**Wall-mounted painting robot arm**

**Who needs it**
- Workshops of public transport authorities repaint vehicle panels in booths. Hand spraying is uneven, and it keeps people in solvent vapour.
- They buy by open tender. It asks for catalogue wear parts, and for repair on site with hand tools.

**What it must do**
- Carry a 15 kg gun set, its centre of mass up to 100 mm ahead of the tool face.
- Reach 2,000 mm from shoulder axis to wrist centre.
- Turn its three arm axes at 120°/s and its three wrist axes at 360°/s.
- Swing at least 80° to each side on the wall. Each wrist axis turns at least 540° each way.
- Bring a 60 mm bundle of hoses to the gun without wrapping it round the arm.
- Return to a taught point within ±0.2 mm.

**What it must fit**
- A flat booth beam. The booth builder welds our mounting on; it may cover 750 x 750 mm.
- Width in working order: 900 mm at most.
- Mass as delivered, with mounting and lifting gear: 700 kg at most.
- Existing gun carriers. They slide 19 mm over a 116 mm h7 spigot and are held on its face by six M6 screws and two 5 mm dowels, all on a 102 mm circle, the dowels midway between screws.
- Supply: 200 V three-phase, 3 kW on average, and clean compressed air.

**Environment and rules**
- Overspray and solvent vapour, Zone 1: IEC 60079. Robot safety: ISO 10218-1.
- Any housing fed with air stays at or below 0.1 bar.
- The axes' positions must survive a power cut, and the upkeep of whatever stores them.

**Volume and cost**
- 400 a year.
- Works cost: 24,000 euros at most.

**The maker**
- A machine builder with turning, milling, gear cutting, welding, sheet metal and paint shops. Foundries, forges, heat treaters, and rubber and plastics moulders are within a day's drive.

**Design reasoning**

**What the brief asks of the joints**

The worst case is the arm straight out with the gun set on it. The payload then hangs 2,000 + 180 + 100 = 2,280 mm from the shoulder: 15 × 9.81 × 2.28 = 336 N m. The arm's own weight is the larger share. With it I estimate about 2,100 N m, still to be tested by weighing. On a wall the swivel axis is horizontal, so it sees about the same load when the arm lies sideways. Each kilogram at the wrist costs 9.81 × 2.0 = 20 N m at the shoulder, so mass far out decides much of the design.

**1. Keep vapour out with air.** Six flameproof motors would still leave connectors and battery to protect. I close all housings and purge every room that isn't filled with grease, so ordinary servos can be used. Air enters at the motor bulkhead, sweeps the forearm and returns through the hollow joints to an open 19 mm union at the base. A relief valve opens at 0.1 bar. At that pressure the turret cover is pushed by less than 0.512 × 0.530 × 10,000 = 2.7 kN, under 140 N for each of its 20 screws.

**2. Take the hoses through the wrist.** An ordinary bending wrist with hoses outside would wind them one and a half times round itself. I choose three rolls with a 70 mm bore. The middle axis stands 60° to the other two, so the hoses pass two round bends. An open trough along the forearm leads them in.

**3. Put the wrist motors at the forearm's root.** Each gear motor weighs about 3.3 kg. Three of them at the wrist, 0.8 m further out, would add 9.9 × 9.81 × 0.8 = 78 N m at the shoulder. Instead three 22 mm tubes run under and beside the trough. Backlash-free jaw couplings join them to the gearboxes, so the bulkhead with its motors simply plugs in.

**4. Put both main motors in the turret.** A shoulder motor outside the arm would reach 253 + 102 + 48 + 208 = 611 mm to that side. With the wall plate's 330 mm on the other side that makes 941 mm, over the limit. With the motor in the turret, the arm ends 467 mm out at its lid screws. The cover's joint lies at 45°, so one cover opens both motors.

**5. Use one drive twice.** Swivel and shoulder share motor, pinion, gear and hollow reducer, which serves the cost aim.

| Axis | Motor | Ratio | Rated at joint | Peak |
|---|---|---|---|---|
| Swivel, shoulder | 18.6 N m | 84/20 × 33.86 = 142 | 1,960 N m (reducer's limit) | 4,900 N m |
| Elbow | 6.36 N m | 82/18 × 36.75 = 167 | 852 N m | 2,450 N m |
| Roll | 1.91 N m | 16 × 76/17 = 72 | 123 N m | 282 N m |
| Bend | 1.91 N m | 16 × 68/17 = 64 | 110 N m | 252 N m |
| Twist | 1.91 N m | 16 × 62/17 = 58 | 100 N m | 230 N m |

These include efficiencies of 0.8 for the arm and 0.9 for the wrist. Besides the arm's own weight, the gun set asks at most 15 × 9.81 × 1.28 = 188 N m of the elbow, 15 × 9.81 × 0.297 = 44 N m of the roll and 15 × 9.81 × 0.193 = 28 N m of the bend. What the links' own weight adds at these joints must be worked out before release. The reducers contain the main bearings. Their bolt circles must be checked with the supplier.

**6. Iron near the wall, aluminium beyond the shoulder.** Base and turret are ductile iron, for stiffness. The sand castings from the lower arm outward are A356. In iron, with the same walls, they would weigh 2.6 times as much, at the cost of both the delivery's mass and the shoulder's torque. The aluminium is heat treated, and hardened washers spread the load of the main arm screws.

**7. Nest the wrist's sleeves.** Three sleeves turn one inside the other on thin crossed-roller bearings. The outer one carries the first wrist body. The middle one turns the second body through bevel gears, and the inner one turns the tool flange through a double idler. Bronze cross rings join the two inner sleeves to their ring gears and take up errors of alignment. At the gearbox's peak of 70 N m a pinion tooth bears 70 / 0.017 / cos 20° = 4.4 kN, so each of the three pinions has a second bearing beside its teeth.

**8. Leave the hardened teeth unground.** This is where cost wins over precision. Each spur mesh keeps 0.16 mm of play. At the flange, with the wrist at zero, that is 0.16/76 × 98.7 = 0.21 mm from roll and 0.16/68 × 106.5 = 0.25 mm from bend, together ±0.23 mm when the load reverses, and more with the wrist bent. Play in bevel gears, gearboxes and arm drives comes on top, so the brief's ±0.2 mm is missed when a point is approached from both sides. Shims set the bevel gears.

**9. Let the cables twist inside the joints.** The harness passes sleeves of 64 mm bore in the two main joints and 54 mm in the elbow. At the swivel it twists 150° over 0.88 m, or 170° a metre. Clips grip it between joints and an earth lead bonds each housing from base to elbow. A small board has two battery sockets with diodes, so a fresh pack goes in before the old one comes out.

**10. Hang it on a plate.** The builder welds a 660 mm square, 30 mm steel plate to the beam. Two dowels place the base and four M20 bolts on a 480 mm square hold it. I estimate 4.3 kN m of gravity there, or 4,300 / 0.48 / 2 = 4.5 kN in each upper bolt. Emergency stops and crashes add to that; bolts and plate must be checked for them.

**How the pieces are made, at 400 a year**
- Housings, covers and wrist bodies: sand castings, milled. Patterns pay at this number, and castings give closed rooms with few joints. They ask for draft, cores and 3 mm of stock on machined faces.
- Gears: turned, toothed and case-hardened. Bores and bearing seats are ground.
- Lids, thin plates and keepers: laser-cut. Brackets inside: laser-cut and bent.
- Gaskets: die-cut from fluoroelastomer sheet. Stop buffers: moulded rubber.
- Hose guides: investment-cast stainless steel, since a tube bent so tightly would fold on the inside.
- Bought: motors, reducers, gearboxes, bearings, shaft seals, couplings, connectors and glands.

**Assembly**
1. Bolt the first reducer into the base, and the turret onto it.
2. Fit the shoulder reducer and both motors, then hang on the lower arm.
3. Build the elbow with its drive and bolt it to the arm. Clip in the harness.
4. Push the shafts into the forearm, tighten their hubs through its open root, plug in the wrist motors and join it to the elbow.
5. Build and shim the wrist on a bench, then slide it onto the three pinions.
6. Close the covers, fill with grease, test for leaks and set the encoders at the zero marks.
7. Lift the robot by its two steel angles. They must come off before it runs, because the lower one blocks the shoulder at about 100°.

For service, screwed covers open the arm's three motors, the wrist motors come out with the forearm, and the grease plugs are reached from outside.

**Check against the brief**

| Target | Verdict |
|---|---|
| 15 kg payload | Missed for steady work at full reach: about 2,100 against 1,960 N m rated. Peak torque leaves 4,900 − 2,100 = 2,800 N m to accelerate with; the controller must limit acceleration there |
| 2,000 mm reach | Met: 1,000 + 1,000 mm |
| 120°/s | To be tested; motors must run at 2,844 and 3,348 rpm. Lifting at full reach then takes 2,100 × 2.09 / 0.8 = 5.5 kW from a 2.9 kW main motor, so the new one must be sized for speed too |
| 360°/s | To be tested for one axis alone, at up to 4,292 rpm. Missed where the rolls add up; the controller slows them to 6,000 rpm |
| Swing 80° | Met, 90° each way. That limit is only in the controller; the rubber stop lies beyond 150° |
| Wrist 540° | Met by the joints, 720°; hose life to be tested |
| 60 mm hoses | To be tested: the bore is 70 mm, but its two bends are tight, at a mean radius of 39 mm; the hose makers must say which hoses bear that |
| ±0.2 mm | Missed when a point is approached from both sides; to be tested from one side |
| Width 900 mm | Met as drawn, 797 mm; to be checked again, as a larger shoulder reducer moves the arm outward |
| Mounting 750 mm | Met, 660 mm |
| 700 kg | Met as drawn by the mass budget, 619 kg; to be checked again with the larger main drives |
| Gun carriers | Met in size: 116 mm spigot, 21 mm long; six M6 threads and two 5 mm holes midway between, on 102 mm. The drawing must add h7 |
| 200 V, 3 kW average | Voltage met; average power to be tested |
| IEC 60079, ISO 10218-1, 0.1 bar | To be tested; the stops and the relief valve fall short as drawn. The battery stays live when the purge stops, so its circuit needs Zone 1 protection of its own |
| Positions kept | To be tested; the second battery socket is there for the change. On paper a pack lasts 4,800 mAh / 0.2 mA = 24,000 h without power, or 2.7 years |
| Catalogue spares, hand tools | Missed inside the wrist, where ring nuts need a tubular key and glued bearings need heat. Large seals to be confirmed with suppliers |
| 24,000 euros | Not costed yet, and due before release; the shared main drive serves it, but larger main drives will add to it |

One more weak spot: the rubber stops don't catch a crash at full speed and reach. Whether they catch an overrun with the brakes on isn't shown, and must be worked out too.

**What comes next**

The model below lacks these changes; all hold up its release.
1. Work out stops, with their screws and lugs, that absorb a crash at full speed, load and reach. The swivel's must act just beyond 90° each way.
2. Find a relief valve that passes the full purge flow before any housing reaches 0.1 bar. Give the battery's circuit Zone 1 protection that holds without purge air.
3. Give swivel and shoulder the next larger reducer, and size their motor anew once the arm is weighed. Both add mass.
4. Fit 9:1 wrist gearboxes: with all rolls adding up, the twist motor then runs at 3 × 60 × 62/17 × 9 = 5,908 rpm. The roll keeps 123 × 9/16 = 69 N m; its acceleration must be tested.
5. Have the controller approach each taught point from the same side every time, so that the teeth rest on the same flanks. Test ±0.2 mm that way, also with the wrist bent. If it fails, grind the teeth and cut their play.
6. Pack a set of tubular keys with each robot. Ask the buyers whether a worn wrist, held by nine M6 screws, may be exchanged whole.

design.py (build123d, millimetres) builds the pieces and their assembly, and ends with product, the parts list, where each made piece names the folder of its shop programs. Its other words: bodies: what moves as one, the first standing still; joins: how the copies of a body hold; joints: a tree, each at 0 in the pose drawn; flexible: thin and springy; loops: pins that close a linkage; couples: gears, screws, belts and cables; cables: drawn only; order: each copy with the way it comes from, and how far; show: about six seconds of the product at work; stands: false if it is held, hung or bolted down; mounted: what a wall, door or bench holds; along: threaded on before the wire is fixed; yearly: how many are made in a year; spec: the ratings, loads, sizes and flows of such a product; drives: what moves each axis; tools: tool points with their payload; unit: two parts of one bought reducer or screw. Part 1 of 6:

FILE: design.py
"""Wall-mounted six-axis painting robot: 15 kg payload, 2,000 mm reach, pressurised housings, hollow three-roll wrist."""

import math
from bisect import bisect
from collections import namedtuple
from functools import cache
from itertools import accumulate

from build123d import *


# ---- Axes. Each link is drawn as on a floor: X forward, Y toward the lower arm, Z along axis 1.
MOUNT_HEIGHT = 573.3
SHOULDER_HEIGHT, LOWER_ARM, UPPER_ARM = 600, 1000, 1000
WRIST_TILT, WRIST_LINK, FLANGE_AHEAD = 60, 114, 123  # the flange lies 180 ahead of the wrist point and 98.7 off
ELBOW_POSE = -60
SWIVEL_RANGE = (-150, 150)  # on a wall the controller keeps to 90 each way
SHOULDER_RANGE, ELBOW_RANGE, WRIST_RANGE = (-65, 130), (-65, 150), (-720, 720)
MAIN_SPEED, WRIST_SPEED, PAYLOAD = 120, 360, 15

# ---- Fits, threads and allowances
STOCK, LEAD_IN, PLAY, PILOT_PLAY, KEY_PLAY, PRESS, BEARING_PRESS = 3, 0.8, 0.04, 0.1, 0.01, 0.03, 0.012
BACKLASH = 0.12  # off each tooth ahead of a reducer
# The wrist's flanks run as hardened. A spur mesh closes only at 0.2 of radial error; fits, growth and ovality come to 0.18 at most.
WRIST_BACKLASH, BEVEL_BACKLASH = 0.08, 0.06  # off each spur and bevel tooth there, in place of ground flanks
BOND, SLEEVE_PRESS = 0.03, 0.08  # play for retaining compound; a turned sleeve's interference
DOWEL_SLOT, DOWEL_SLOT_PLAY = 2, 0.02  # the second dowel of a pair stands in a slot: its room toward the first, and across
EDGE_BREAK, PLATE_CHAMFER = 0.35, 1  # on cut edges that a hand meets; on the wall plate's rims and holes
CAST_EDGE = 2  # the pattern's round on flange and web edges that stay as cast
CLAMP_GAP = 0.8  # a retainer stands so far off its housing: 0.26 is left with the thinnest shim, two narrow rings and 0.1 of machining
PITCH = {3: 0.5, 4: 0.7, 5: 0.8, 6: 1, 8: 1.25, 10: 1.5, 12: 1.75, 20: 2.5}
CLEARANCE = {3: 3.4, 4: 4.5, 5: 5.5, 6: 6.6, 8: 9, 10: 11, 12: 13.5, 20: 22}
COUNTERBORE = {4: 8, 5: 10, 6: 11, 10: 18, 12: 20}
CAP_HEAD = {3: (5.5, 2.5), 4: (7, 3), 5: (8.5, 4), 6: (10, 5), 8: (13, 6), 10: (16, 8), 12: (18, 10), 20: (30, 17)}  # ISO 4762: head, key
NUTS = {4: (7, 3.2, 5), 6: (10, 5.2, 7), 12: (15, 3, 3), 25: (30, 4, 4), 32: (36, 4, 4)}  # ISO 10511, and lock nuts to EN 60423: flats, thread, height
WIDE_WASHERS = {6: (6.6, 22, 2), 8: (9, 28, 3)}  # the sizes of ISO 7094, but hardened: each spans a motor pinion's bore
HARD_WASHERS = {10: (10.5, 18, 1.6), 12: (13, 24, 2.5)}  # ISO 7092 and 7089: they keep the aluminium under the arm's screws below 240 MPa
GASKET, GASKET_GAP = 1.5, 1.25  # free and squeezed
FINE_PITCH, PLUG_PITCH = 1.5, 1  # glands and air fittings to EN 60423, screw plugs to DIN 908
MARK, MARK_LENGTH = 4, 10  # a joint is at zero when the notches on its two sides are in line; the encoder gives the place within that motor turn


def polar(r, angle):
    return r * math.cos(math.radians(angle)), r * math.sin(math.radians(angle))


def circle_of(r, count, first=0):
    return [polar(r, first + 360 * k / count) for k in range(count)]


def grid(us, vs):
    return [(u, v) for u in us for v in vs]


def at_x(x):
    return Plane.YZ.offset(x)


def at_y(y):
    return Plane.XZ.offset(-y)


def at_z(z):
    return Plane.XY.offset(z)


# ---- Wall plate and base
WALL_PLATE, WALL_PLATE_T, WALL_PLATE_R = 660, 30, 30
ANCHORS = grid((-240, 240), (-240, 240))
BASE_DOWELS = [(205, 205), (-205, -205)]
BASE_TOP, BASE_WALL, BASE_SIDE, BASE_REAR, BASE_FRAME = 232, 11, 277, 317, 20
BASE_PLAN = [(212, 120, 130), (105, 205, 40), (105, 284, 8), (-195, 284, 8), (-195, 150, 40), (-324, 150, 8)]  # one half: x, y, radius
BASE_ROOM = [(201, 114, 119), (94, 200, 50), (94, 257, 10), (-184, 257, 10), (-184, 139, 50), (-297, 139, 10)]
FOOT_PLAN = [(110, 185, 8), (185, 110, 8), (277, 215, 30), (277, 277, 30), (215, 277, 30)]
FOOT_T, FOOT_SEAT_D = 40, 44
FOOT_RIB = [(36, 306, 88), (70, 270, 85), (120, 243, 81), (180, 212, 76)]  # z, reach along the diagonal, width
BASE_SKIRT = [(0, -STOCK), (240, -STOCK), (239.7, 12), (222, 32), (209, 64), (0, 64)]  # the flare between the front feet: radius, z
NECK_D, NECK_TOP, NECK_MARK_R = 394, 250, 196
WELL_FLOOR, WELL_D = 165, 354  # the reducer's well
HATCH_D, HATCH_OPENING, HATCH_RECESS, HATCH_RING, HATCH_T = 396, 352, 12, 30, 3
HATCH_SCREWS = circle_of(187, 12, 15)
FEED_RIB, FEED_RIB_R = (50, 60, 5), 220  # ties the hatch's ring to each front foot, which feeds it as it freezes
WINDOW_X, WINDOW_Z, WINDOW, PLATE, PLATE_T = -45, 116, (240, 172, 20), (290, 222, 12), 4
WINDOWS = [Plane((WINDOW_X, BASE_SIDE, WINDOW_Z), (-1, 0, 0), (0, 1, 0)), Plane((WINDOW_X, -BASE_SIDE, WINDOW_Z), (1, 0, 0), (0, -1, 0)),
           Plane((-BASE_REAR, 0, WINDOW_Z), (0, -1, 0), (-1, 0, 0))]
PLATE_SCREWS = grid((-130, -65, 0, 65, 130), (-100, 100)) + grid((-134, 134), (-30, 30))
WINDOW_PAD_U, WINDOW_PAD_TOP = 159, 100
WINDOW_PAD_HOLES = grid((-WINDOW_PAD_U, WINDOW_PAD_U), (35 - WINDOW_Z, 85 - WINDOW_Z))
FRONT_PAD_X, FRONT_PAD_HOLES, BASE_PLUG = 220, [(0, 110), (0, 160)], (35, 198)
BONDING_X, BONDING_HOLE = 102, (252, 137)  # for an outside earth lead
SWIVEL_BUFFER, BASE_PAD_Z, BASE_REAR_PAD = (-224, 0), 243, (-290, 0)
BASE_TOP_PADS, BASE_TOP_PITCH = [(-140, 255), (-140, -255)], 36

# ---- Entry plate, connector bracket and battery board
Connector = namedtuple("Connector", "length at gland cable")  # each lies behind the gland of its supply cable
ARM_SUPPLY, WRIST_SUPPLY, SIGNALS = CONNECTORS = Connector(97, (-26, -52), 32, 25), Connector(51, (-49, -8), 25, 17), Connector(71, (39, -8), 25, 17)
FITTING_THREAD, FITTING_HEIGHT, AIR_TUBE, GLAND_HEIGHT = 12, 18, 8, 30
PURGE_INLET, GUN_AIR_INLET = AIR_INLETS = (48, -52), (74, -52)
EXHAUST, RELIEF = AIR_OUTLETS = (-40, 48), (40, 48)
OUTLET_THREAD, OUTLET_BORE, OUTLET_HEIGHT, PURGE_BAR = 25, 19, 26, 0.1
HAT_WIDTH, HAT_DEPTH, HAT_HEIGHT, HAT_FOOT, HAT_T, HAT_R = 184, 90, 150, 22, 2, 2
HAT_STUDS, EARTH_STUD, STUD_LENGTH = grid((-105, 105), (-50, 50)), (-72, -78), 10
CONNECTOR_WIDTH, CONNECTOR_EAR, CONNECTOR_LENGTH = 34, 6, 24
AIR_HOLE_D, UNION_THREAD, EAR_T = 14, 9, 4
BOARD, BOARD_T, BOARD_AT, BOARD_HOLES, STANDOFF = (64, 44, 2), 1.6, (-42, 44), grid((-27, 27), (-17, 17)), (4.2, 8)
BATTERY, BATTERY_AT, BATTERY_EARS = (32, 54, 17), (48, 44), [(-23, 0), (23, 0)]

# ---- Harness supports and earth points. A support is an angle with its clip's screw at x = 0 and its foot toward +y.
SUPPORT_T, SUPPORT_FOOT, SUPPORT_HEIGHT, SUPPORT_SPAN, SUPPORT_EAR = 3, 26, 30, (10, 50), 10
SUPPORT_SCREWS, SUPPORT_SEAT_D, CLIP_SCREW_Z = grid((20, 40), [17]), 52, SUPPORT_HEIGHT - SUPPORT_EAR
SUPPORT_SEAT = [(sum(SUPPORT_SPAN) / 2, SUPPORT_FOOT / 2)]
ARM_BUNDLE, BASE_BUNDLE, CLIP_BAND, CLIP_WIDTH, CLIP_FOOT = 28, 38, 2.5, 15, 1.6  # DIN 3016; they grip the packed leads over two turns of tape
BASE_SUPPORT = Plane((-50, -100, HATCH_RECESS - GASKET_GAP), (1, 0, 0), (0, 0, 1))  # on the hatch's studs
EARTH_SEAT_D, SHORT_TAP, LUG_T, LUG_BARREL = 26, 8.5, 1, (8.5, 0, 12)
BASE_EARTH, DECK_EARTH, ARM_EARTH = polar(158, 191.25), polar(80, 260), (-66, 906)

# ---- Motors and main drives. A drive's frame has z = 0 on the reducer's mounting face and z toward its motor.
Motor = namedtuple("Motor", "frame corner flange pilot pcd screw shaft key shaft_length end_screw stator brake encoder plug torque peak")
MAIN_MOTOR = Motor(180, 38, 18, 114.3, 200, 12, 24, 8, 30, 8, 130, 48, 30, 40, 18.6, 54)  # this and the next are ordered with short shaft ends for their pinions
ELBOW_MOTOR = Motor(100, 16, 10, 95, 115, 6, 16, 5, 28, 6, 140, 45, 29, 40, 6.36, 19.1)
WRIST_MOTOR = Motor(60, 5, 6, 50, 70, 5, 14, 5, 30, 0, 95, 35, 22, 17, 1.91, 6.69)
MOTOR_PILOT, SHAFT_COLLAR, SOCKET, ENCODER_PLUG = 3, 5, 10, 12
PLUG_LENGTH, SOCKET_THREAD = {12: 34, 17: 34, 40: 60}, {12: 1, 17: 1, 40: 1.5}
KEY_RISE = {5: 2.3, 8: 3.3}  # DIN 6885 hub keyways
Drive = namedtuple("Drive", "motor module wheel pinion angle ratio gear_z gear_width pocket_d pocket_z hub_d spigot_d hub_pcd sleeve_d length carrier_d pilot_d case_d discs")
MAIN = Drive(MAIN_MOTOR, 2.5, 84, 20, -10, 33.86, 7, 20, 220, 30, 128, 84, 106, 70, 102, 272, 292, 347, (-64, -44))  # the case turns: one less than the reducer's 34.86
ELBOW = Drive(ELBOW_MOTOR, 2, 82, 18, 0, 36.75, 12, 16, 172, 32, 116, 74, 96, 60, 62, 194, 208, 250, (-30, -10))
MOTOR_FACE, CARRIER_SEAT, GEAR_WEB, GEAR_RIM, SLEEVE_WALL = 48, 32, 9, 12, 3
MAIN_FLANGE, ELBOW_FLANGE, ELBOW_PILOT = (-75, -30), (-30, 0), 8  # the cases' flanges along z
NECK_FACE, SPIGOT_END, SPIGOT_BORE = -12, -26, 320
MAIN_SEAL, ELBOW_SEAL = (350, 380, 12), (250, 266, 8)  # shaft, bore, width; the main seal's lip clears the reducer's flange on its way in
WEAR_RING_BORE, WEAR_RING_WIDTH, WEAR_RING_LEAD = 340, 17, (2.5, 5.5)
MAIN_CARRIER_SCREWS = [polar(123, 42.5 + 25 * k) for k in range(12)]
MAIN_CASE_SCREWS = circle_of(159, 16)
SHOULDER_SCREWS = [polar(159, 22.5 * k) for k in (3, 4, 5, 8, 9, 10, 11, 12, 13, 14, 15, 16)]
ELBOW_CASE_SCREWS = circle_of(116, 12, 15)
ELBOW_CARRIER_SCREWS = [polar(84, group + 14 * k) for group in (4, 124, 244) for k in range(-2, 3)]
SWIVEL_FACE, SHOULDER_FACE, ELBOW_FACE, ELBOW_MOTOR_ANGLE = 264, 253, 250, 156
SWIVEL_DRIVE = at_z(SWIVEL_FACE)
SHOULDER_DRIVE = Plane((0, SHOULDER_FACE, SHOULDER_HEIGHT), (-1, 0, 0), (0, -1, 0))
ELBOW_DRIVE = Plane(at_y(ELBOW_FACE).location * Rot(0, 0, ELBOW_MOTOR_ANGLE))

# ---- Turret, its cover and the transport brackets
TURRET_JOINT = Plane((0, -21, 614), (1, 0, 0), (0, -1, 1))  # the cover's face, at 45 degrees
TURRET_RIM, TURRET_LIP, TURRET_WALL, TURRET_RIB = (512, 530, 200), 4, 9, 56
RIM_LAND, RIM_DEPTH, RIM_SCREW_INSET, COVER_LIP, COVER_WALL = 22, 20, 11, 10, 6
TURRET_COVER_SCREWS, COVER_SEAT, COVER_RECESS_D = 20, 8, 14
TURRET_JACK, JACK_TAP, JACK_RECESS = (-68, -256), 18, 45  # a cover screw run into this thread lifts the cover off its gasket
TURRET_COVER_ROWS = [(4, -250, 250, -259, 259, 2.65), (24, -246, 246, -253, 253, 2.65), (144, -237, 237, -242, 242, 2.6)]
TURRET_COVER_ROOM = [(-6, -233, 233, -242, 242, 2.65), (24, -232, 232, -241, 241, 2.65), (138, -229, 229, -235, 235, 2.6)]
TURRET_COVER_DOME = (98, "dome")
TURRET_FLANGE_D, TURRET_FLANGE, TURRET_FLOOR, TURRET_BACK = 520, (283, 315), 303, 216
FLANGE_WALL, FORK_FEED, FORK_FEED_DEPTH = 24, (36, 64, 12), 44  # the flange's wall and two ribs feed the rear fork pads as they freeze
CHEEK, CHEEK_Z, CHEEK_Y = (536, 460, 165), 574, (212, 250)
FORK_PAD_X, FORK_PAD_Y, FORK_PAD_Z, FORK_PAD = 262, (-90, 70), (345, 395), (38, 92, 12)
TURRET_PAD_X, TURRET_PAD_Y, TURRET_PAD_Z = 287, (0, 80), (538, 588)
TURRET_PLUGS, TURRET_PLUG_X = [(0, 345), (188, 515)], 258
TURRET_PANEL_X, FORK_RIB, PLUG_PANEL = 253, 12, (56, 68, 8)  # the rib that ties the fork pads, and the pad round the upper plug
SHOULDER_PLUG_X = -264
SWIVEL_LUG = (219, 52, 44)  # radius, length, width
SHOULDER_STOP_R, SHOULDER_LUGS, SHOULDER_LUG_Y, SHOULDER_BUFFER_ANGLE, SHOULDER_BUFFER_Y = 228, (26, 154), 282, -57, 284
TURRET_MARK = (230, 817)  # y, top
BRACKET, BRACKET_SPAN, BRACKET_TOP = (90, 125, 10), (-450, 570), 420
BRACKET_EYE_D, BRACKET_EYE_END, BRACKET_EYE_OUT = 40, 60, 48
STOP_BOSS, STOP_SCREW, STOP_SCREW_LENGTH = 42, 20, 35  # a stop is a block of 90 Shore A rubber on the head of a screw
MAIN_BLOCK, ELBOW_BLOCK = (84, 40, 10), (64, 38, 10)  # 27 and 17 mm of rubber lie ahead of the head, either way

# ---- Lower arm, about axis 2. Rows: z, rear, front, inner, outer, fullness.
ARM_AXES, ARM_PARTING, ARM_WALL = Plane((0, 0, 0), (0, 0, 1), (0, 1, 0)), 320, 9
ARM_ROWS = [(*row, ARM_PARTING) for row in [
    (30, -128, 116, 294, 440, 4), (120, -158, 134, 293, 446, 4.5), (210, -169, 130, 293, 447, 5), (310, -169, 112, 294, 445, 5),
    (400, -169, 92, 291, 442, 5), (500, -175, 78, 288, 438, 5), (600, -180, 73, 289, 431, 5), (700, -177, 76, 285, 425, 5),
    (780, -171, 81, 278, 421, 5), (860, -156, 80, 275, 419, 5), (930, -122, 70, 275, 416, 4.5), (1000, -58, 54, 276, 410, 4)]]
SHOULDER_DISC_D, SHOULDER_DISC, SHOULDER_RIM_D, SHOULDER_RIM_Y, SHOULDER_SEAT_Y = 420, (286, 370), 400, 267, 368
ELBOW_DISC_D, ELBOW_DISC, ELBOW_SEAT_Y = 280, (262, 335), 333
ELBOW_WEB = [(-136, 985, 5), (-162, 740, 5), (66, 740, 5), (84, 850, 200), (127, 945, 5)]
ELBOW_WELL_D, ARM_PASSAGE_D = 256, 68
SHOULDER_LID = [(-136, -110, 122), (120, -110, 122), (120, 250, 80), (-136, 250, 80)]
SHOULDER_MOUND = [(-146, -146, 138), (135, -146, 138), (122, 270, 90), (-152, 270, 90)]
MOUND_WALL = (18, 21)  # the mound is cored out: its wall at the foot and under the lid
ELBOW_LID = [(50, 792, 60), (66, 1166, 61), (-140, 918, 110), (-140, 792, 60)]
ROUND_LID_D, ROUND_LID_AT = 176, (-55, 500)
SHOULDER_LID_Y, ELBOW_LID_Y, ROUND_LID_Y, LID_T, LID_LAND, LID_SCREW_INSET = 454, 424, 277, 6, 19, 9
SHOULDER_LID_SCREWS, ELBOW_LID_SCREWS, ROUND_LID_SCREWS = 14, 12, 8
ARM_RIDGES = [(310, 365, -190, 130), (750, 355, -190, 92)]  # z, y, rear face, front face
ARM_RIDGE, ARM_RIDGE_PITCH = (100, 32, 14), 70
RIDGE_BLEND = [(-STOCK, (100, 24, 11)), (50, (112, 200, 55))]  # depth under the face, outline
ARM_PADS = [(-85, 725, 443), (-20, 725, 443), (-85, 335, 456), (-20, 335, 456)]  # x, z, face
ARM_MARKS = [(266, 253, 1), (800, 242, -1)]  # pads on the inner side: z, tip, the way that the gusset runs
MARK_PAD, MARK_GUSSET, MARK_GUSSET_DEPTH, MARK_GUSSET_SHIFT = (36, 16, 7), (48, 76, 22), 44, 26
DISC_PAD, DISC_PAD_Y = (12, 20, 3), (264, 290)  # the zero pad on the elbow disc
ELBOW_LUG = [(264, 170, 44), (284, 167, 46), (300, 153, 48), (312, 136, 52)]  # y, reach, width
ELBOW_FINGER = (20, 42, 6)
ELBOW_STOP_R, ELBOW_LUGS, ELBOW_LUG_Y, ELBOW_BUFFER_ANGLE, ELBOW_BUFFER_Y = 159, (42, 144), 242, -130, 240
ARM_OUTLETS = [(205.5, (300, 0), WELL_D), (137, (290, LOWER_ARM), ELBOW_WELL_D)]  # grease plugs: face, y and z, the well that they open
ARM_GUIDES = [Plane((-17, SHOULDER_SEAT_Y, 195), (0, 0, -1), (0, 1, 0)), Plane((-17, ELBOW_SEAT_Y, 854), (0, 0, 1), (0, 1, 0))]
ARM_SUPPORT = Plane((-50, 416, 474), (0, 0, 1), (0, -1, 0))  # behind the round lid

# ---- Elbow housing and cover, about axis 3. Rows: x, cover side, arm side, bottom, top, fullness.
ELBOW_SLANT, ELBOW_LEAN, ELBOW_WALL = 30, 10, 7
ELBOW_JOINT = Plane((0, 0, 0), (*polar(1, -ELBOW_SLANT), 0), (*polar(1, -90 - ELBOW_SLANT), 0))
ELBOW_ROWS = [(*row, -row[0] * math.tan(math.radians(ELBOW_LEAN))) for row in [
    (-221, 45, 125, 26, 60, 2.2), (-215, 0, 141, 0, 88, 2.3), (-201, -60, 156, -28, 117, 2.4), (-180, -96, 168, -58, 139, 2.5),
    (-150, -118, 178, -97, 155, 2.6), (-100, -132, 186, -148, 167, 2.7), (-50, -140, 190, -179, 170, 2.7), (0, -147, 190, -194, 168, 2.7),
    (80, -155, 186, -198, 156, (2.9, 2.7)), (150, -160, 178, -187, 127, (3.2, 2.7)), (200, -162, 170, -170, 92, (3.6, 2.8)),
    (255, -162, 163, -155, 58, (4.5, 3)), (318, -161, 161, -152, 48, (5, 3))]]
BARREL_AXES = Plane(Rot(0, ELBOW_LEAN, 0) * Rot(0, 0, 90))  # rows: y, front, rear, bottom, top, fullness, widest line
BARREL_ROWS = [(85, -190, 120, -120, 146, 2, 0), (135, -228, 137, -137, 145, (2.1, 1.9), 0), (165, -222, 137, -137, 138, 1.9, 0), (185, -194, 136, -136, 136, 2, 0),
               (205, -165, 136, -136, 136, 2, 0), (230, -142, 135, -135, 135, 2, 0), (253, -135, 135, -135, 135, 2, 0)]
BULGE_ROWS, BULGE_END = [(120, 22, 186, -56, 112, 2, 0), (226, 24, 183, -54, 109, 2, 0)], (24, "flat")
BELLY, BELLY_Z = [(15, -205), (45, -161)], -158  # the flat underside: depth behind the cover's face, z
ELBOW_RIM = [(263, -15, 63), (105, -20, 155), (37, -17, 184), (-4, -10, 183), (-110, 35, 136), (-151, 43, 108), (-4, -10, 183), (37, -17, 184), (92, -26, 171), (250, -54, 78)]
ELBOW_LIP_DEPTH, ELBOW_COVER_SCREWS, ELBOW_JACK = 5, 16, (312, -30)
ELBOW_FRONT, ELBOW_FRONT_WALL = 315, 28
ELBOW_PAD_Z, ELBOW_PADS, PAD_PITCH, PAD_WIDTH = 177, [(-35, 110), (-35, 60), (85, 110), (85, 30)], 30, 22
NOSE_PAD_Z, NOSE_PADS, NOSE_PAD_PITCH = 64, [(280, 62), (280, -62)], 20
BELLY_BOSS_Z, BELLY_BOSSES, BELLY_BOSS_D = -168, [(290, 85), (290, -85)], 30
ELBOW_PLUG, ELBOW_PLUG_Z = (-101, 209), 128
ELBOW_MARK, ELBOW_MARK_Z = (0, 230), 146
FITTING_PLATE, FITTING_PLATE_AT, FITTING_WINDOW = (86, 144, 22), (53, 101), (54, 112, 12)
FITTING_ROWS, FITTING_COLUMN, FITTING_SCREWS = (-45, 0, 45), 15, grid((-35, 35), (-52, 0, 52))

# ---- Forearm, about axis 3. Rows: x, half width, bottom, top, fullness, widest line.
FOREARM_ROWS = [(x, -half, half, *rest) for x, half, *rest in [
    (325, 159, -150, 27, (5, 3), -55), (360, 156, -147, 26, (5, 3), -53), (400, 146, -137, 24, (5.5, 2.9), -46), (450, 134, -123, 20, (6, 2.7), -36),
    (520, 124, -116, 13, (6, 2.5), -26), (600, 121, -116, 12, (6, 2.3), -18), (680, 120, -117, 17, (5, 2.15), -11), (762, 118, -118, 33, (3.5, 2), -5)]]
TROUGH_ROWS = [(x, -half, half, floor, 160, (2, n), floor + 62) for x, half, floor, n in [
    (200, 30, 96, 2), (260, 50, 38, 2), (315, 54, 16, 2.2), (380, 52, -12, 2.5), (450, 51, -33, 2.6), (520, 50, -40, 2.6), (755, 49, -40, 2.6)]]
FOREARM_WALL, ROOT_FLANGE, END_FLANGE, END_FLANGE_D = 6, 335, (755, 775), 242
ROOT_SCREWS, ROOT_SEAT, ROOT_SEAT_R, ROOT_DOWELS = [(135, 16), (-135, 16), (122, -104), (-122, -104)], 333, 11, [(143, -62), (-143, -62)]
ROOT_WASHER_R = HARD_WASHERS[12][1] / 2 + 0.5
FOREARM_PAD_Z, FOREARM_PADS, FOREARM_PAD_PITCH = 35, grid([415], (-103, -57, 57, 103)), 58
FOREARM_STUDS, SIDE_PAD, SIDE_PAD_Y = grid((605, 665), (-70, 70)), (622, -38), 129
PORT_X, PORT_D, PORT_Z, PORT_DEPTH = 367, 48, -147, 12
PAD_FEED, PAD_FEED_Z, PORT_FEED = (160, 19, 9), 4, (36, 44, 5)  # ribs through which the root flange feeds the long pads and the port as they freeze
BULKHEAD = [(-118, 3, 20), (-118, -76, 24), (-44, -137, 24), (44, -137, 24), (118, -76, 24), (118, 3, 20)]
BULKHEAD_T, BULKHEAD_LAND = 12, 16
BULKHEAD_SCREWS = grid((-24, 24), [-5]) + grid((-88, 88), [-90]) + grid((-48, 48), [-123])
PURGE_NOZZLE, PURGE_RETURNS, PURGE_RETURN_D = (0, -50), grid((-50, 50), [-92]), 16

# ---- Wrist, about the wrist point. ROLL, BEND and TWIST have z along axes 4, 5 and 6.
_along, _down = polar(1, WRIST_TILT)
ROLL = Plane((0, 0, 0), (0, 0, -1), (1, 0, 0))
BEND = Plane((0, 0, 0), (_down, 0, _along), (_along, 0, -_down))
TWIST = Plane(BEND.z_dir * WRIST_LINK, (0, 0, 1), (1, 0, 0))
CASE_REAR, CASE_FRONT, CASE_NOSE_D, CASE_BORE = END_FLANGE[1] - UPPER_ARM, -95, 208, 177
CASE_STEP, CASE_WAIST_D, ROLL_RETAINER_D = -124, 211, 212
CASE_ROWS = [(-228, -121, 121, -122, 121, 2, 0), (-200, -119, 119, -120.7, 119, (2, 2.03), 0), (-170, -114, 114, -119.2, 112, (2, 2.12), 0),
             (-146, -109, 109, -117.8, 107.5, (2, 2.24), 0)]
CASE_REAR_SCREWS = [polar(111, 180 + 26 * k) for k in range(-2, 3)]
CASE_FRONT_SCREWS, CASE_FRONT_SEAT = [polar(112, a) for a in (-40, -18, 18, 40)], -147
CASE_DOWELS = [polar(108, a) for a in (-100, 100)]
ROLL_FACE, BEND_FACE, BEND_D, BEND_MARK_R, NOSE_FACE = -70, 76, 189, 94, 89.5
ROLL_BODY = [((-73, -103), (-73, 103)), ((-65, -103), (-25, 94)), ((-57, -103), (25, 70)), ((-51, -105), (68, 38)),
             ((-46, -110), (102, 5)), ((-42, -116), (122, -21))]  # round sections, from the bend's inside to its outside: x, z
ROLL_ROOM = ((-6, 0, -10), 75.5)  # the ball in which the bevel gears meet
BEND_RING, BEND_LIP, BEND_LIP_STEP = (85, 100), 89, 1
BEND_BLEND = [(0, BEND_RING[0] - STOCK), (BEND_D / 2, BEND_RING[0] - STOCK), (BEND_D / 2, BEND_LIP), (BEND_D / 2 - BEND_LIP_STEP, BEND_LIP + BEND_LIP_STEP),
              (BEND_D / 2 - BEND_LIP_STEP, BEND_RING[1]), (88, 101), (62, 115), (0, 115)]  # radius, along axis 5
BEND_BODY = [(0, -70), (22, -64), (36, -54), (52, -32), (65, -2), (70, 38), (70, 70)]  # radius, along axis 6
NOSE_RING = [(0, 69), (70, 69), (72, 73), (72, 79), (73, 80), (73, 82), (72, 83), (72, 87), (70.5, NOSE_FACE + STOCK), (0, NOSE_FACE + STOCK)]
COLLAR_D, SPIGOT_D, SPIGOT_LENGTH, HOSE_BORE = 140, 116, 21.5, 70
TOOL_SCREWS, TOOL_DOWELS, COLLAR_SCREWS = circle_of(51, 6), circle_of(51, 2, 90), circle_of(66.5, 4, -30)  # the recesses of the last break through the rim
BEND_BODY_SCREWS, BEND_BODY_SEAT = [polar(77, 80 + 40 * k) for k in range(6)], 98
BODY_PLUG_SEAT, ROLL_PLUG = 16, Plane((-29, 0, 89), (1, 0, 0), (0, 0, 1))  # grease goes in at the bend body, and out at the roll body or the forearm
BEND_PLUG = Plane(TWIST.from_local_coords((0, -65, 30)), (1, 0, 0), (0, 1, 0))

# ---- Wrist train
Train = namedtuple("Train", "teeth angle z")  # a ring gear's teeth, its pinion's place from straight below, its rear face
ROLL_TRAIN, BEND_TRAIN, TWIST_TRAIN = TRAINS = Train(76, 0, -173), Train(68, 62, -189), Train(62, -62, -223)
WRIST_MODULE, WRIST_PINION, SPUR_WIDTH, PINION_POCKET = 2, 17, 14, 39.5
BEVEL_MODULE, BEVEL_CONE, BEND_BEVEL, TWIST_BEVEL = 3, 90 - WRIST_TILT / 2, 42, 32
GEARBOX_RATIO, GEARBOX_D, GEARBOX_LENGTH, GEARBOX_PILOT, GEARBOX_SHAFT, GEARBOX_SCREWS = 16, 60, 83, 40, (14, 48), circle_of(26, 4, 45)
GEARBOX_BEARINGS = (-68, -16)
ROLL_BEARING, BEND_BEARING, MIDDLE_BEARING, INNER_BEARING, SHAFT_BEARING = (160, 186, 13), (130, 160, 15), (130, 146, 8), (100, 116, 8), (20, 42, 12)
ROLL_JOURNAL = ROLL_BEARING[0] + BEARING_PRESS  # a light press and no bond: this bearing is drawn off to change the roll seal
ROLL_BEARING_Z, BEND_BEARING_Z = -112.5, 56.5
# Each pinion has a second bearing: roll and twist at the tip, and bend, whose tip faces the roll gear, just behind the teeth.
TIP_BEARING, NECK_BEARING, NECK_BEARING_Z, TIP_BOSS = (12, 18, 12), (20, 42, 16), -207, (26, 32, 12)
CASE_TIP_SEAT, PLATE_TIP_SEAT = TIP_BEARING[1] - 0.03, TIP_BEARING[1] - 0.02  # a drawn cup takes its size and hold from its bore: R6 in aluminium, N6 in steel
SHIM, SHIM_WIDTH = 0.5, 3  # chosen from 0.3 to 0.8 thick, to leave each hardened bevel pair 0.04 of play at its tightest tooth
MIDDLE_BEARING_Z, INNER_BEARING_Z, IDLER_BEARING_Z, FLANGE_BEARING_Z = (-114, -74), (-100, -60), (49, 57), (69, 77)  # pairs, matched in width
GEAR_PLATE_D, GEAR_PLATE_Z, RING_BEARING_Z = 200, (-208, -190), (-204, -182)
GEAR_PLATE_SCREWS = [polar(94.5, side * angle) for side in (1, -1) for angle in (38, 96, 158)]
GEAR_PLATE_DOWEL, GEAR_PLATE_EAR = polar(94.5, 180), 50
PLATE_WEB_Z, PLATE_POCKET_R, PLATE_POCKET_WIDTH, PLATE_POCKETS = -198, 90, 40, [(-40, 71), (93, 183)]  # between the bosses: first angle, sweep
PLATE_HUB_D, PLATE_HUB_FACE, PLATE_BORE = 118, -185, 90  # the root of the plate's spindle, sunk in the bend ring gear
PRESSER_D, PRESSER_SCREWS, PRESSER_SEAT = 135, circle_of(63.5, 8), -196
PRESSER_GAP = 0.2  # the bearing stands so far proud of the gear plate, within 0.02; the presser ring's rim lands on the plate before it can take a set
SPACER_LENGTH, SPACER_WALL = 32, 2.5
# The gears are turned out where they carry nothing, as each kilogram here asks 19 N m of the shoulder: diameter, from and to along the axis.
RING_HOLLOW, SLEEVE_HOLLOW, HUB_HOLLOW, ROLL_HOLLOW, FLANGE_WAIST = (100, -214, -202), (86, -63, -58), (128, 74, 80), (154, -98, -78), (84, 43, 61)
# Every crossed roller ring is clamped against a shoulder, by a retainer or by a ring nut that goes on with thread locker.
NUT_PITCH, SEAT_SHORT, RELIEF_WIDTH, SHAFT_RELIEF, BORE_RELIEF, NUT_SLOT = 1, 0.5, 2, 0.7, 0.5, (8, 2)
# A bore nut has its thread outside. Where two nuts lie one inside the other, a plain nose lifts one of them clear for its key.
Nut = namedtuple("Nut", "thread free length nose", defaults=[0])
RING_NUTS = {"Small shaft nut": Nut(99, 106, 6), "Long shaft nut": Nut(99, 106, 13, 7), "Middle shaft nut": Nut(129, 136, 6), "Large shaft nut": Nut(159, 168, 17, 9),
             "Small bore nut": Nut(118, 110, 6), "Middle bore nut": Nut(148, 140, 6)}
Clamp = namedtuple("Clamp", "nut z way")  # the nut's copy, the bearing's face under it, and the way that it stands from there
SHAFT_CLAMPS = {"Twist sleeve gear": Clamp("Long shaft nut-1", INNER_BEARING_Z[0], -1),
                "Idler gear": Clamp("Long shaft nut-2", IDLER_BEARING_Z[1] + INNER_BEARING[2], 1),
                "Tool flange": Clamp("Small shaft nut-1", FLANGE_BEARING_Z[0], -1),
                "Twist ring gear": Clamp("Small shaft nut-2", RING_BEARING_Z[0] + INNER_BEARING[2], 1),
                "Gear plate": Clamp("Long shaft nut-3", RING_BEARING_Z[1] + INNER_BEARING[2], 1),
                "Bend sleeve gear": Clamp("Middle shaft nut-1", MIDDLE_BEARING_Z[0], -1),
                "Bend hub gear": Clamp("Middle shaft nut-2", BEND_BEARING_Z, -1),
                "Roll sleeve gear": Clamp("Large shaft nut-1", ROLL_BEARING_Z, -1)}
BORE_CLAMPS = {"Bend sleeve gear": Clamp("Small bore nut-1", INNER_BEARING_Z[0], -1),
               "Bend hub gear": Clamp("Small bore nut-2", IDLER_BEARING_Z[1] + INNER_BEARING[2], 1),
               "Bend ring gear": Clamp("Small bore nut-3", RING_BEARING_Z[1] + INNER_BEARING[2], 1),
               "Roll sleeve gear": Clamp("Middle bore nut-1", MIDDLE_BEARING_Z[1] + MIDDLE_BEARING[2], 1)}
SPIGOT_CORD, SPIGOT_GROOVE, SPIGOT_LAND = 1.5, (2, 1.15), 1  # the O-ring that seals a retainer, whatever its gap
ROLL_SEAL, BEND_SEAL, TWIST_SEAL = (170, 185, 8), (140, 150, 6), (106, 118, 6)
ROLL_RETAINER_SCREWS, ROLL_BODY_SCREWS, BEND_RETAINER_SCREWS = circle_of(98, 8, 30), circle_of(94, 8, 22.5), circle_of(87, 8, 22.5)
ROLL_RETAINER_FACE, ROLL_FLANGE, ROLL_SPIGOT, BEND_RETAINER_FACE, HUB_FLANGE = -81, (208, -80), (156, -60), 84, (165, 85, 92)
TUBE_D, TUBE_WALL, TUBE_JOURNAL, TUBE_SEAT, CROSS_PIN = 22, 4, 20, (15, 30), 5
PIN_SPRING, PIN_BORE = 0.1, 2.6
COUPLING_D, COUPLING_HUB, COUPLING_GAP, COUPLING_JAWS, SPIDER_PIP, SPIDER = 55, 30, 18, 4, 3, (20, 27, 14)  # jaw coupling of size 24; the spider's bore, root and width
KEEPER_T, KEEPER_BORE, KEEPER_MOUTH, KEEPER_SCREWS = 3, 38.5, 26, grid([-4], (-27.5, 27.5))  # it holds a 6004's outer ring in the forearm, and is open outward
KEEPER = [(15, -19, 4), (15, 19, 4), (-4, 38, 7), (-25, 14, 10), (-25, -14, 10), (-4, -38, 7)]
SHAFT_BEARING_Z = CASE_REAR - KEEPER_T - SHAFT_BEARING[2]
SHAFT_SEAL, SEAL_LAND = (25, 35, 7), 17  # two seals back to back behind each 6004: one faces the grease, one the purge air
SEAL_BOSS, SEAL_BOSS_DEPTH = (70, 50), 33  # each spans from the trough to the outer wall
COUPLING_Z = ELBOW_FRONT - BULKHEAD_T + GEARBOX_SHAFT[1] - UPPER_ARM  # the end of the gearbox's shaft
TUBE_START, TUBE_END = UPPER_ARM + COUPLING_Z + COUPLING_GAP, UPPER_ARM + SHAFT_BEARING_Z - SEAL_LAND
ROLL_RETAINER_SEAT, ROLL_BODY_SEAT, HEAD_RECESS, COLLAR_FACE = -146, -74.5, 4.5, FLANGE_AHEAD - SPIGOT_LENGTH
LINER_D, LINER_COLLAR, LINER_DOWEL, WRIST_PLUGS = 75, (100, 4), polar(44, 180), [polar(84, 180 + a) for a in (-22, 22)]
GUIDE_GAP, GUIDE_LEAD, GUIDE_LEG, BEVEL_TOE = 0.5, 2, 41, 22.5  # legs and toes are measured from where the axes meet
SLEEVE_BORE, LINER_END = LINER_D / 2 + GUIDE_GAP, -GUIDE_LEG - GUIDE_GAP
DOG_WIDTH, DOG_LENGTH, DOG_PLAY, DOG_GAP = 14, 7, 0.02, 0.5
GEAR_DOG_ROOT, CROSS_LENGTH = -160, 16
SLEEVE_DOG_ROOT = GEAR_DOG_ROOT + CROSS_LENGTH + 2 * DOG_GAP
Oldham = namedtuple("Oldham", "bore outside ring")  # the radii of the dogs, and those of the cross ring that floats between them
TWIST_DOGS, BEND_DOGS = Oldham(SLEEVE_BORE, 44, (38.5, 51.5)), Oldham(59.5, 63.8, (53, 67.5))
# Liner and hose guides ride in PTFE guide rings. PTFE glide rings seal them, each pressed on by an O-ring that turns with it in its groove.
PTFE_T, GLIDE_WIDTH, GUIDE_RING_WIDTH, CORD, CORD_SQUEEZED = 1.5, 3, 4, 2.5, 2.1
GLIDE_Z, LINER_GLIDE_Z, NEAR_RING_Z, FAR_RING_Z = 36, 46, 30.5, 52
Rings = namedtuple("Rings", "glide guide")  # their places along a gear's bore
SLEEVE_RINGS, FLANGE_RINGS = Rings([-LINER_GLIDE_Z, -GLIDE_Z], [-FAR_RING_Z, -NEAR_RING_Z]), Rings([GLIDE_Z], [NEAR_RING_Z])
IDLER_RINGS = Rings([GLIDE_Z, WRIST_LINK - GLIDE_Z], [NEAR_RING_Z, FAR_RING_Z, WRIST_LINK - FAR_RING_Z, WRIST_LINK - NEAR_RING_Z])


# ---- Flowing bodies


def cross_section(x, y0, y1, z0, z1, n, mid, slope):
    """The outline across X at x: y0 to y1 wide at height mid, z0 to z1 high. n: 2 an ellipse, 6 nearly square; (above, below). Both halves lean in from mid by slope."""
    y, half, edges = (y0 + y1) / 2, (y1 - y0) / 2, []
    for high, power in zip((z1 - mid, z0 - mid), n):
        lean = min(slope * abs(high), 0.6 * half)
        turns = [k * math.pi / 200 for k in range(201)]
        rise = [abs(math.sin(t)) ** (2 / power) if 0 < k < 200 else 0 for k, t in enumerate(turns)]
        fine = [complex(y + (half - lean * r) * math.copysign(abs(math.cos(t)) ** (2 / power), math.cos(t)), mid + high * r) for t, r in zip(turns, rise)]
        run = [0, *accumulate(abs(b - a) for a, b in zip(fine, fine[1:]))]
        spots = [(bisect(run, s := run[-1] * k / 12) - 1, s) for k in range(1, 12)]
        points = [fine[0], *(fine[i] + (fine[i + 1] - fine[i]) * ((s - run[i]) / (run[i + 1] - run[i])) for i, s in spots), fine[-1]]
        ways = [Vector(0, -lean, way * high).normalized() * (run[-1] / 12) for way in (1, -1)]
        edges.append(Edge.make_spline([Vector(x, p.real, p.imag) for p in points], ways, parameters=list(range(13)), scale=False))
    return Wire(edges)


def rounded(row, depth, how):
    """Rows that close an end over depth: a "dome", or "flat" with an edge of that radius."""
    x, y0, y1, z0, z1, n, mid = row
    y, out = (y0 + y1) / 2, []
    for f in (1, 0.99, 0.97, 0.93, 0.87, 0.8, 0.7, 0.6, 0.5, 0.4, 0.3, 0.2, 0.12):
        size, edge = (f, 0) if how == "dome" else (1, depth * (1 - f))
        out.append((x - depth * (1 - math.sqrt(1 - f * f)), y + (y0 - y) * size + edge, y + (y1 - y) * size - edge,
                    mid + (z0 - mid) * size + edge, mid + (z1 - mid) * size - edge, n, mid))
    return out


def even(rows, count=18):
    """Rows at even steps, on curves that pass through the given ones and never overshoot them."""
    flat = [(*r[:5], *(r[5] if isinstance(r[5], tuple) else (r[5], r[5])), r[6]) for r in rows]
    steps = [math.hypot(b[0] - a[0], max(abs(v - u) for u, v in zip(a[1:5], b[1:5]))) for a, b in zip(flat, flat[1:])]
    rates = [[(v - u) / h for u, v in zip(a, b)] for a, b, h in zip(flat, flat[1:], steps)]
    slopes = [rates[0], *([2 * p * q / (p + q) if p * q > 0 else 0 for p, q in zip(a, b)] for a, b in zip(rates, rates[1:])), rates[-1]]
    out = []
    for i in range(count):
        s, k = i * sum(steps) / (count - 1), 0
        while k < len(steps) - 1 and s > steps[k]:
            s, k = s - steps[k], k + 1
        t, h = s / steps[k], steps[k]
        r = [(1 + 2 * t) * (1 - t) ** 2 * a + t * (1 - t) ** 2 * h * p + t * t * (3 - 2 * t) * b + t * t * (t - 1) * h * q
             for a, b, p, q in zip(flat[k], flat[k + 1], slopes[k], slopes[k + 1])]
        out.append((*r[:5], (r[5], r[6]), r[7]))
    return out


def flowing(rows, wall=0, end=None, at=Plane.XY, draft=1.5, mode=Mode.ADD):
    """A loft along X of `at` through rows (x, y0, y1, z0, z1, n, mid); with wall, the room inside it. end: (depth, how) closes the last row."""
    rows = [(*r[:6], r[6] if len(r) > 6 else (r[3] + r[4]) / 2) for r in rows]
    near = [(rows[max(k - 1, 0)], rows[min(k + 1, len(rows) - 1)]) for k in range(len(rows))]
    rows = [(r[0], *(r[i] + wall * math.hypot(1, (b[i] - a[i]) / (b[0] - a[0])) * (1 if i % 2 else -1) for i in range(1, 5)), *r[5:]) for r, (a, b) in zip(rows, near)]
    if end:
        rows = rows[:-1] + rounded((rows[-1][0] - wall, *rows[-1][1:]), end[0] - wall, end[1])
    add(Solid.make_loft([at * cross_section(*r, math.tan(math.radians(draft))) for r in even(rows)]), mode=mode)


# ---- Outlines

CENTRE = [(0, 0)]


def discs(d, spots=CENTRE, bore=0):
    with BuildSketch() as sketch:
        with Locations(*spots):
            Circle(d / 2)
            if bore:
                Circle(bore / 2, mode=Mode.SUBTRACT)
    return sketch.sketch


def panels(size, spots=CENTRE, angle=0):
    with BuildSketch() as sketch:
        with Locations(*spots):
            RectangleRounded(*size, rotation=angle)
    return sketch.sketch


def slots(pitch, width, spots=CENTRE, angle=0):
    with BuildSketch() as sketch:
        with Locations(*spots):
            SlotCenterToCenter(pitch, width, rotation=angle)
    return sketch.sketch


def arc_slot(r, width, first, sweep):
    with BuildSketch() as sketch:
        SlotArc(Edge.make_three_point_arc(*[polar(r, first + sweep * k / 2) for k in range(3)]), width)
    return sketch.sketch


def outline(corners):
    """A polygon whose corners (u, v, radius) are rounded."""
    with BuildSketch() as sketch:
        Polygon(*[c[:2] for c in corners], align=None)
        for u, v, radius in corners:
            fillet(sketch.vertices().sort_by_distance((u, v, 0))[0], radius)
    return sketch.sketch


def round_edge(shape, by, count, start=0):
    """Points evenly spread round an outline, so far inside it; the first lies `start` pitches from its top."""
    rim, box = shape.face().outer_wire(), shape.bounding_box()
    first = rim.param_at_point(rim.closest_points(Vertex(box.center().X, box.max.Y + 1000, 0))[0])
    places = [(rim.position_at(t), rim.tangent_at(t)) for t in ((first + (k + start) / count) % 1 for k in range(count))]
    hand = -by * math.copysign(1, places[0][1].X)
    return [(p.X - hand * way.Y, p.Y + hand * way.X) for p, way in places]


def inset(shape, by):
    """An outline drawn in by so much, or out if negative."""
    with BuildSketch() as sketch:
        add(shape)
        offset(amount=-by)
    return sketch.sketch


def wrapped(circles):
    """The outline of a belt laid anticlockwise round circles (u, v, radius)."""
    spans = list(zip(circles, circles[1:] + circles[:1]))
    normals = [math.degrees(math.atan2(b[1] - a[1], b[0] - a[0]) - math.acos((a[2] - b[2]) / math.dist(a[:2], b[:2]))) for a, b in spans]
    straights = [[Vector(c[:2]) + Vector(polar(c[2], normal)) for c in span] for span, normal in zip(spans, normals)]
    with BuildSketch() as sketch:
        with BuildLine():
            for (start, end), (following, _) in zip(straights, straights[1:] + straights[:1]):
                Line(start, end)
                TangentArc(end, following, tangent=end - start)
        make_face()
    return sketch.sketch


def band(shape, land, beyond=0):
    """The land along an outline's edge."""
    with BuildSketch() as sketch:
        add(inset(shape, -beyond) if beyond else shape)
        add(inset(shape, land), mode=Mode.SUBTRACT)
    return sketch.sketch


def around(centres, offsets):
    return [(u + du, v + dv) for u, v in centres for du, dv in offsets]


def pairs(centres, pitch, angle=0):
    return around(centres, circle_of(pitch / 2, 2, angle))


# ---- Features


def boss(plane, shape, height, draft=0, mode=Mode.ADD):
    """An outline extruded from a plane; draft narrows it on the way."""
    extrude(plane * shape, abs(height), dir=plane.z_dir * math.copysign(1, height), taper=draft, mode=mode)


def hollow(plane, shape, height, draft=0):
    boss(plane, shape, height, draft, Mode.SUBTRACT)


def pads(plane, shape, height, flank=13):
    """Cast pads with their faces in a plane and stock on them, which spread toward the wall that they stand on."""
    way, spread = math.copysign(1, height), (abs(height) + STOCK) * math.tan(math.radians(flank))
    tops = [face.outer_wire() for face in shape.faces()]
    add([Solid.make_loft([plane.offset(-way * STOCK) * top, plane.offset(height) * top.offset_2d(spread)], ruled=True) for top in tops])


def revolved(points):
    """The solid of a half section (radius, z) about Z."""
    return Solid.revolve(Face(Wire.make_polygon([(r, 0, z) for r, z in points])), 360, Axis.Z)


def turned(profile):
    """A revolve about Z through corners (radius, z) or (radius, z, chamfer)."""
    points = []
    for before, corner, after in zip(profile[-1:] + profile[:-1], profile, profile[1:] + profile[:1]):
        here = Vector(corner[:2])
        ends = [here + (Vector(other[:2]) - here).normalized() * corner[2] for other in (before, after)] if corner[2:] else [here]
        points += [(p.X, p.Y) for p in ends]
    with BuildSketch(Plane.XZ) as half:
        Polygon(*points, align=None)
    revolve(half.sketch, Axis.Z)
    Machining.section = points


Feature = namedtuple("Feature", "kind name places d depth stock extra")

class Machining:
    """The faces, pockets and holes that are cut from one side of a piece; `up` points at the tool.
    Each begins in a plane, goes `depth` below it, and clears `stock` above it."""

    sides, section = [], []

    def __init__(self, name, up):
        self.name, self.up, self.features, self.cutters = name, Vector(up).normalized(), [], []

    def __enter__(self):
        return self

    def __exit__(self, *error):
        Machining.sides.append(self)
        add(self.cutters, mode=Mode.SUBTRACT)

    def _prism(self, kind, name, plane, shape, depth, stock, extra, swept):
        self.features.append(Feature(kind, name, (plane * shape).faces(), 0, depth, stock, extra))
        self.cutters += [Solid.extrude(Pos(-self.up * depth) * (plane * face), self.up * (depth + stock + 1)) for face in swept]

    def _round(self, kind, name, plane, spots, d, depth, stock, profile, extra=None):
        places = [plane.from_local_coords(spot) for spot in spots]
        self.features.append(Feature(kind, name, places, d, depth, stock, extra))
        cutter = revolved([(0, stock + 1), (profile[0][0], stock + 1), *profile])
        self.cutters += [Plane(place, z_dir=self.up) * cutter for place in places]

    def face(self, name, plane, shape, stock=STOCK):
        """A face that stands free of its surroundings."""
        self._prism("face", name, plane, shape, 0, stock, None, [inset(Face(f.outer_wire()), -4).face() for f in shape.faces()])

    def pocket(self, name, plane, shape, depth=0, stock=0, cored=None):
        self._prism("pocket", name, plane, shape, depth, stock, cored and (plane * cored).face(), shape.faces())

    def lead_in(self, name, plane, shape):
        """A chamfer round the mouth of a pocket."""
        self.features.append(Feature("lead", name, (plane * shape).faces(), 0, LEAD_IN, 0, None))
        self.cutters += [Solid.make_loft([Pos(-self.up * 2 * LEAD_IN) * (plane * wire.offset_2d(-LEAD_IN)), plane * wire.offset_2d(LEAD_IN)], True) for wire in shape.wires()]

    def bore(self, name, plane, d, depth, spots=CENTRE, cored=0, stock=0, lead=LEAD_IN):
        mouth = [(d / 2 + lead, 0), (d / 2, -lead)] if lead else []
        self._round("bore", name, plane, spots, d, depth, stock, [*mouth, (d / 2, -depth), (0, -depth)], (cored, lead))

    def seat(self, name, plane, spots, d, stock):
        """A counterbore or spot face whose floor lies in the plane."""
        self._round("seat", name, plane, spots, d, 0, stock, [(d / 2, 0), (0, 0)])

    def drill(self, name, plane, spots, d, depth, stock=0):
        self._round("drill", name, plane, spots, d, depth, stock, drill_end(d, depth))

    def tap(self, name, plane, spots, d, depth, drilled=0, pitch=0):
        pitch = pitch or PITCH[d]
        drilled = drilled or depth + 2.5 * pitch
        self._round("tap", name, plane, spots, d, depth, 0, [(d / 2, -depth), ((d - pitch) / 2, -depth), *drill_end(d - pitch, drilled)], (d - pitch, drilled))

    def ream(self, name, plane, spots, d, depth):
        drill = round(d - 0.2, 1)
        self._round("ream", name, plane, spots, d, depth, 0, [(d / 2, -depth), (drill / 2, -depth), *drill_end(drill, depth + 1)], (drill, depth + 1))


def drill_end(d, depth):
    """The end of a hole under a 140 degree point."""
    return [(d / 2, -depth), (0, -depth - d / 2 * math.tan(math.radians(20)))]


# ---- Gear teeth: 20 degree involutes


def half_tooth(module, teeth, r, backlash):
    """Half the angle that a tooth spans at radius r, in radians."""
    pitch_r, angle = module * teeth / 2, math.radians(20)
    there = math.acos(min(1, pitch_r * math.cos(angle) / r))
    return (math.pi * module / 2 - backlash) / (2 * pitch_r) + math.tan(angle) - angle - math.tan(there) + there


def tooth_gap(module, teeth, backlash=WRIST_BACKLASH):
    """The outline of the gap that lies on +X."""
    pitch_r = module * teeth / 2
    root, tip = pitch_r - 1.25 * module, pitch_r + 1.1 * module
    start = max(root, pitch_r * math.cos(math.radians(20)))

    def flank(r, side):
        return Vector(polar(r, side * math.degrees(math.pi / teeth - half_tooth(module, teeth, r, backlash))))

    edges = [Edge.make_line(flank(r, -1), flank(r, 1)) for r in [root]]
    edges.append(Edge.make_three_point_arc(flank(tip, -1), (tip, 0), flank(tip, 1)))
    for side in (-1, 1):
        edges.append(Edge.make_three_point_arc(*(flank(r, side) for r in (start, (start + tip) / 2, tip))))
        if start > root:
            edges.append(Edge.make_line(flank(root, side), flank(start, side)))
    return Wire(edges)


def spur_teeth(module, teeth, z, width, backlash=WRIST_BACKLASH):
    """Cuts the gaps, with a tooth on +X."""
    gap = Solid.extrude(Pos(0, 0, z - 0.5) * Face(tooth_gap(module, teeth, backlash)), (0, 0, width + 1))
    with PolarLocations(0, teeth, 180 / teeth):
        add(gap, mode=Mode.SUBTRACT)


def bevel_heel(teeth):
    """The plane of the back cone at the gap on +X, for a bevel gear on +Z with its apex at the origin, and its equivalent spur gear's teeth."""
    along, out = polar(1, BEVEL_CONE)
    return Plane((0, 0, BEVEL_MODULE * teeth / 2 / out / along), (along, 0, -out), (out, 0, along)), teeth / along


def bevel_face(teeth, r):
    """How far from the apex the tips' cone has radius r."""
    addendum = math.atan(2 * math.sin(math.radians(BEVEL_CONE)) / teeth)
    return r / math.tan(math.radians(BEVEL_CONE) + addendum)


def bevel_tip(teeth):
    """The tips are turned down at the heel, so that a ring nut passes over them."""
    return BEVEL_MODULE * (teeth / 2 + math.cos(math.radians(BEVEL_CONE))) - SHAFT_RELIEF


def bevel_teeth(teeth, apex, first_gap):
    """Cuts straight bevel teeth into the blank that lies along z of the plane `apex`; first_gap is in pitches from its x."""
    heel, spur = bevel_heel(teeth)
    section = heel * tooth_gap(BEVEL_MODULE, spur, BEVEL_BACKLASH)
    gap = Solid.make_loft([section.scale(size, about=(0, 0, 0)) for size in (0.6, 1.15)], ruled=True)
    add([apex.location * Rot(0, 0, 360 * (k + first_gap) / teeth) * gap for k in range(teeth)], mode=Mode.SUBTRACT)


def meshed(wheel, pinion, module, angle):
    """The place of a pinion that meshes, in that direction, with a wheel about Z."""
    return Pos(*polar(module * (wheel + pinion) / 2, angle)) * Rot(0, 0, 180 + 180 / pinion + angle * (1 + wheel / pinion))


def journal(bearing):
    """A shaft's diameter under a crossed roller bearing: g6. Its thin rings bear no press fit, and are clamped against their shoulders."""
    return bearing[0] - BOND


def seat_bore(bearing):
    """The bore round a bearing's outer ring: H7."""
    return bearing[1] + BOND


def clip_centre(bundle):
    """How far the middle of a clip's loop lies from its screw, and above its foot."""
    return bundle / 2 + CLIP_BAND + SUPPORT_EAR, bundle / 2 + CLIP_BAND


def sleeve_support(drive, bundle=ARM_BUNDLE):
    """The place, opposite the motor, of the support that holds the harness in the middle of a cable sleeve."""
    return Plane(drive.location * Rot(0, 0, 150) * Pos(*clip_centre(bundle), MOTOR_FACE))


def support_seat(cut, plane, stock):
    cut.bore("Harness support seat", plane, SUPPORT_SEAT_D, 0, SUPPORT_SEAT, stock=stock, lead=0)
    cut.tap("Harness support screws", plane, SUPPORT_SCREWS, 6, SHORT_TAP)


def earth_point(cut, plane, spot, stock):
    cut.bore("Earth seat", plane, EARTH_SEAT_D, 0, [spot], stock=stock, lead=0)
    cut.tap("Earth screw", plane, [spot], 6, SHORT_TAP)


def dowel_seats(cut, plane, dowels, d, depth):
    """A reamed hole locates the piece on the first dowel. A slot that points at it clocks the piece on the second, whatever their distance."""
    first, second = dowels
    toward = math.degrees(math.atan2(first[1] - second[1], first[0] - second[0]))
    slot = slots(DOWEL_SLOT, d + DOWEL_SLOT_PLAY, [second], toward)
    cut.ream("Dowel hole", plane, [first], d, depth)
    cut.pocket("Dowel slot", plane, slot, depth)
    cut.lead_in("Dowel slot", plane, slot)


def zero_mark(cut, plane, r, angle, length=MARK_LENGTH):
    """A round-bottomed notch, open outward, for a pin that lies at radius r."""
    cut.pocket("Zero mark", plane, slots(2 * MARK, MARK, [polar(r + MARK, angle)], angle), length)
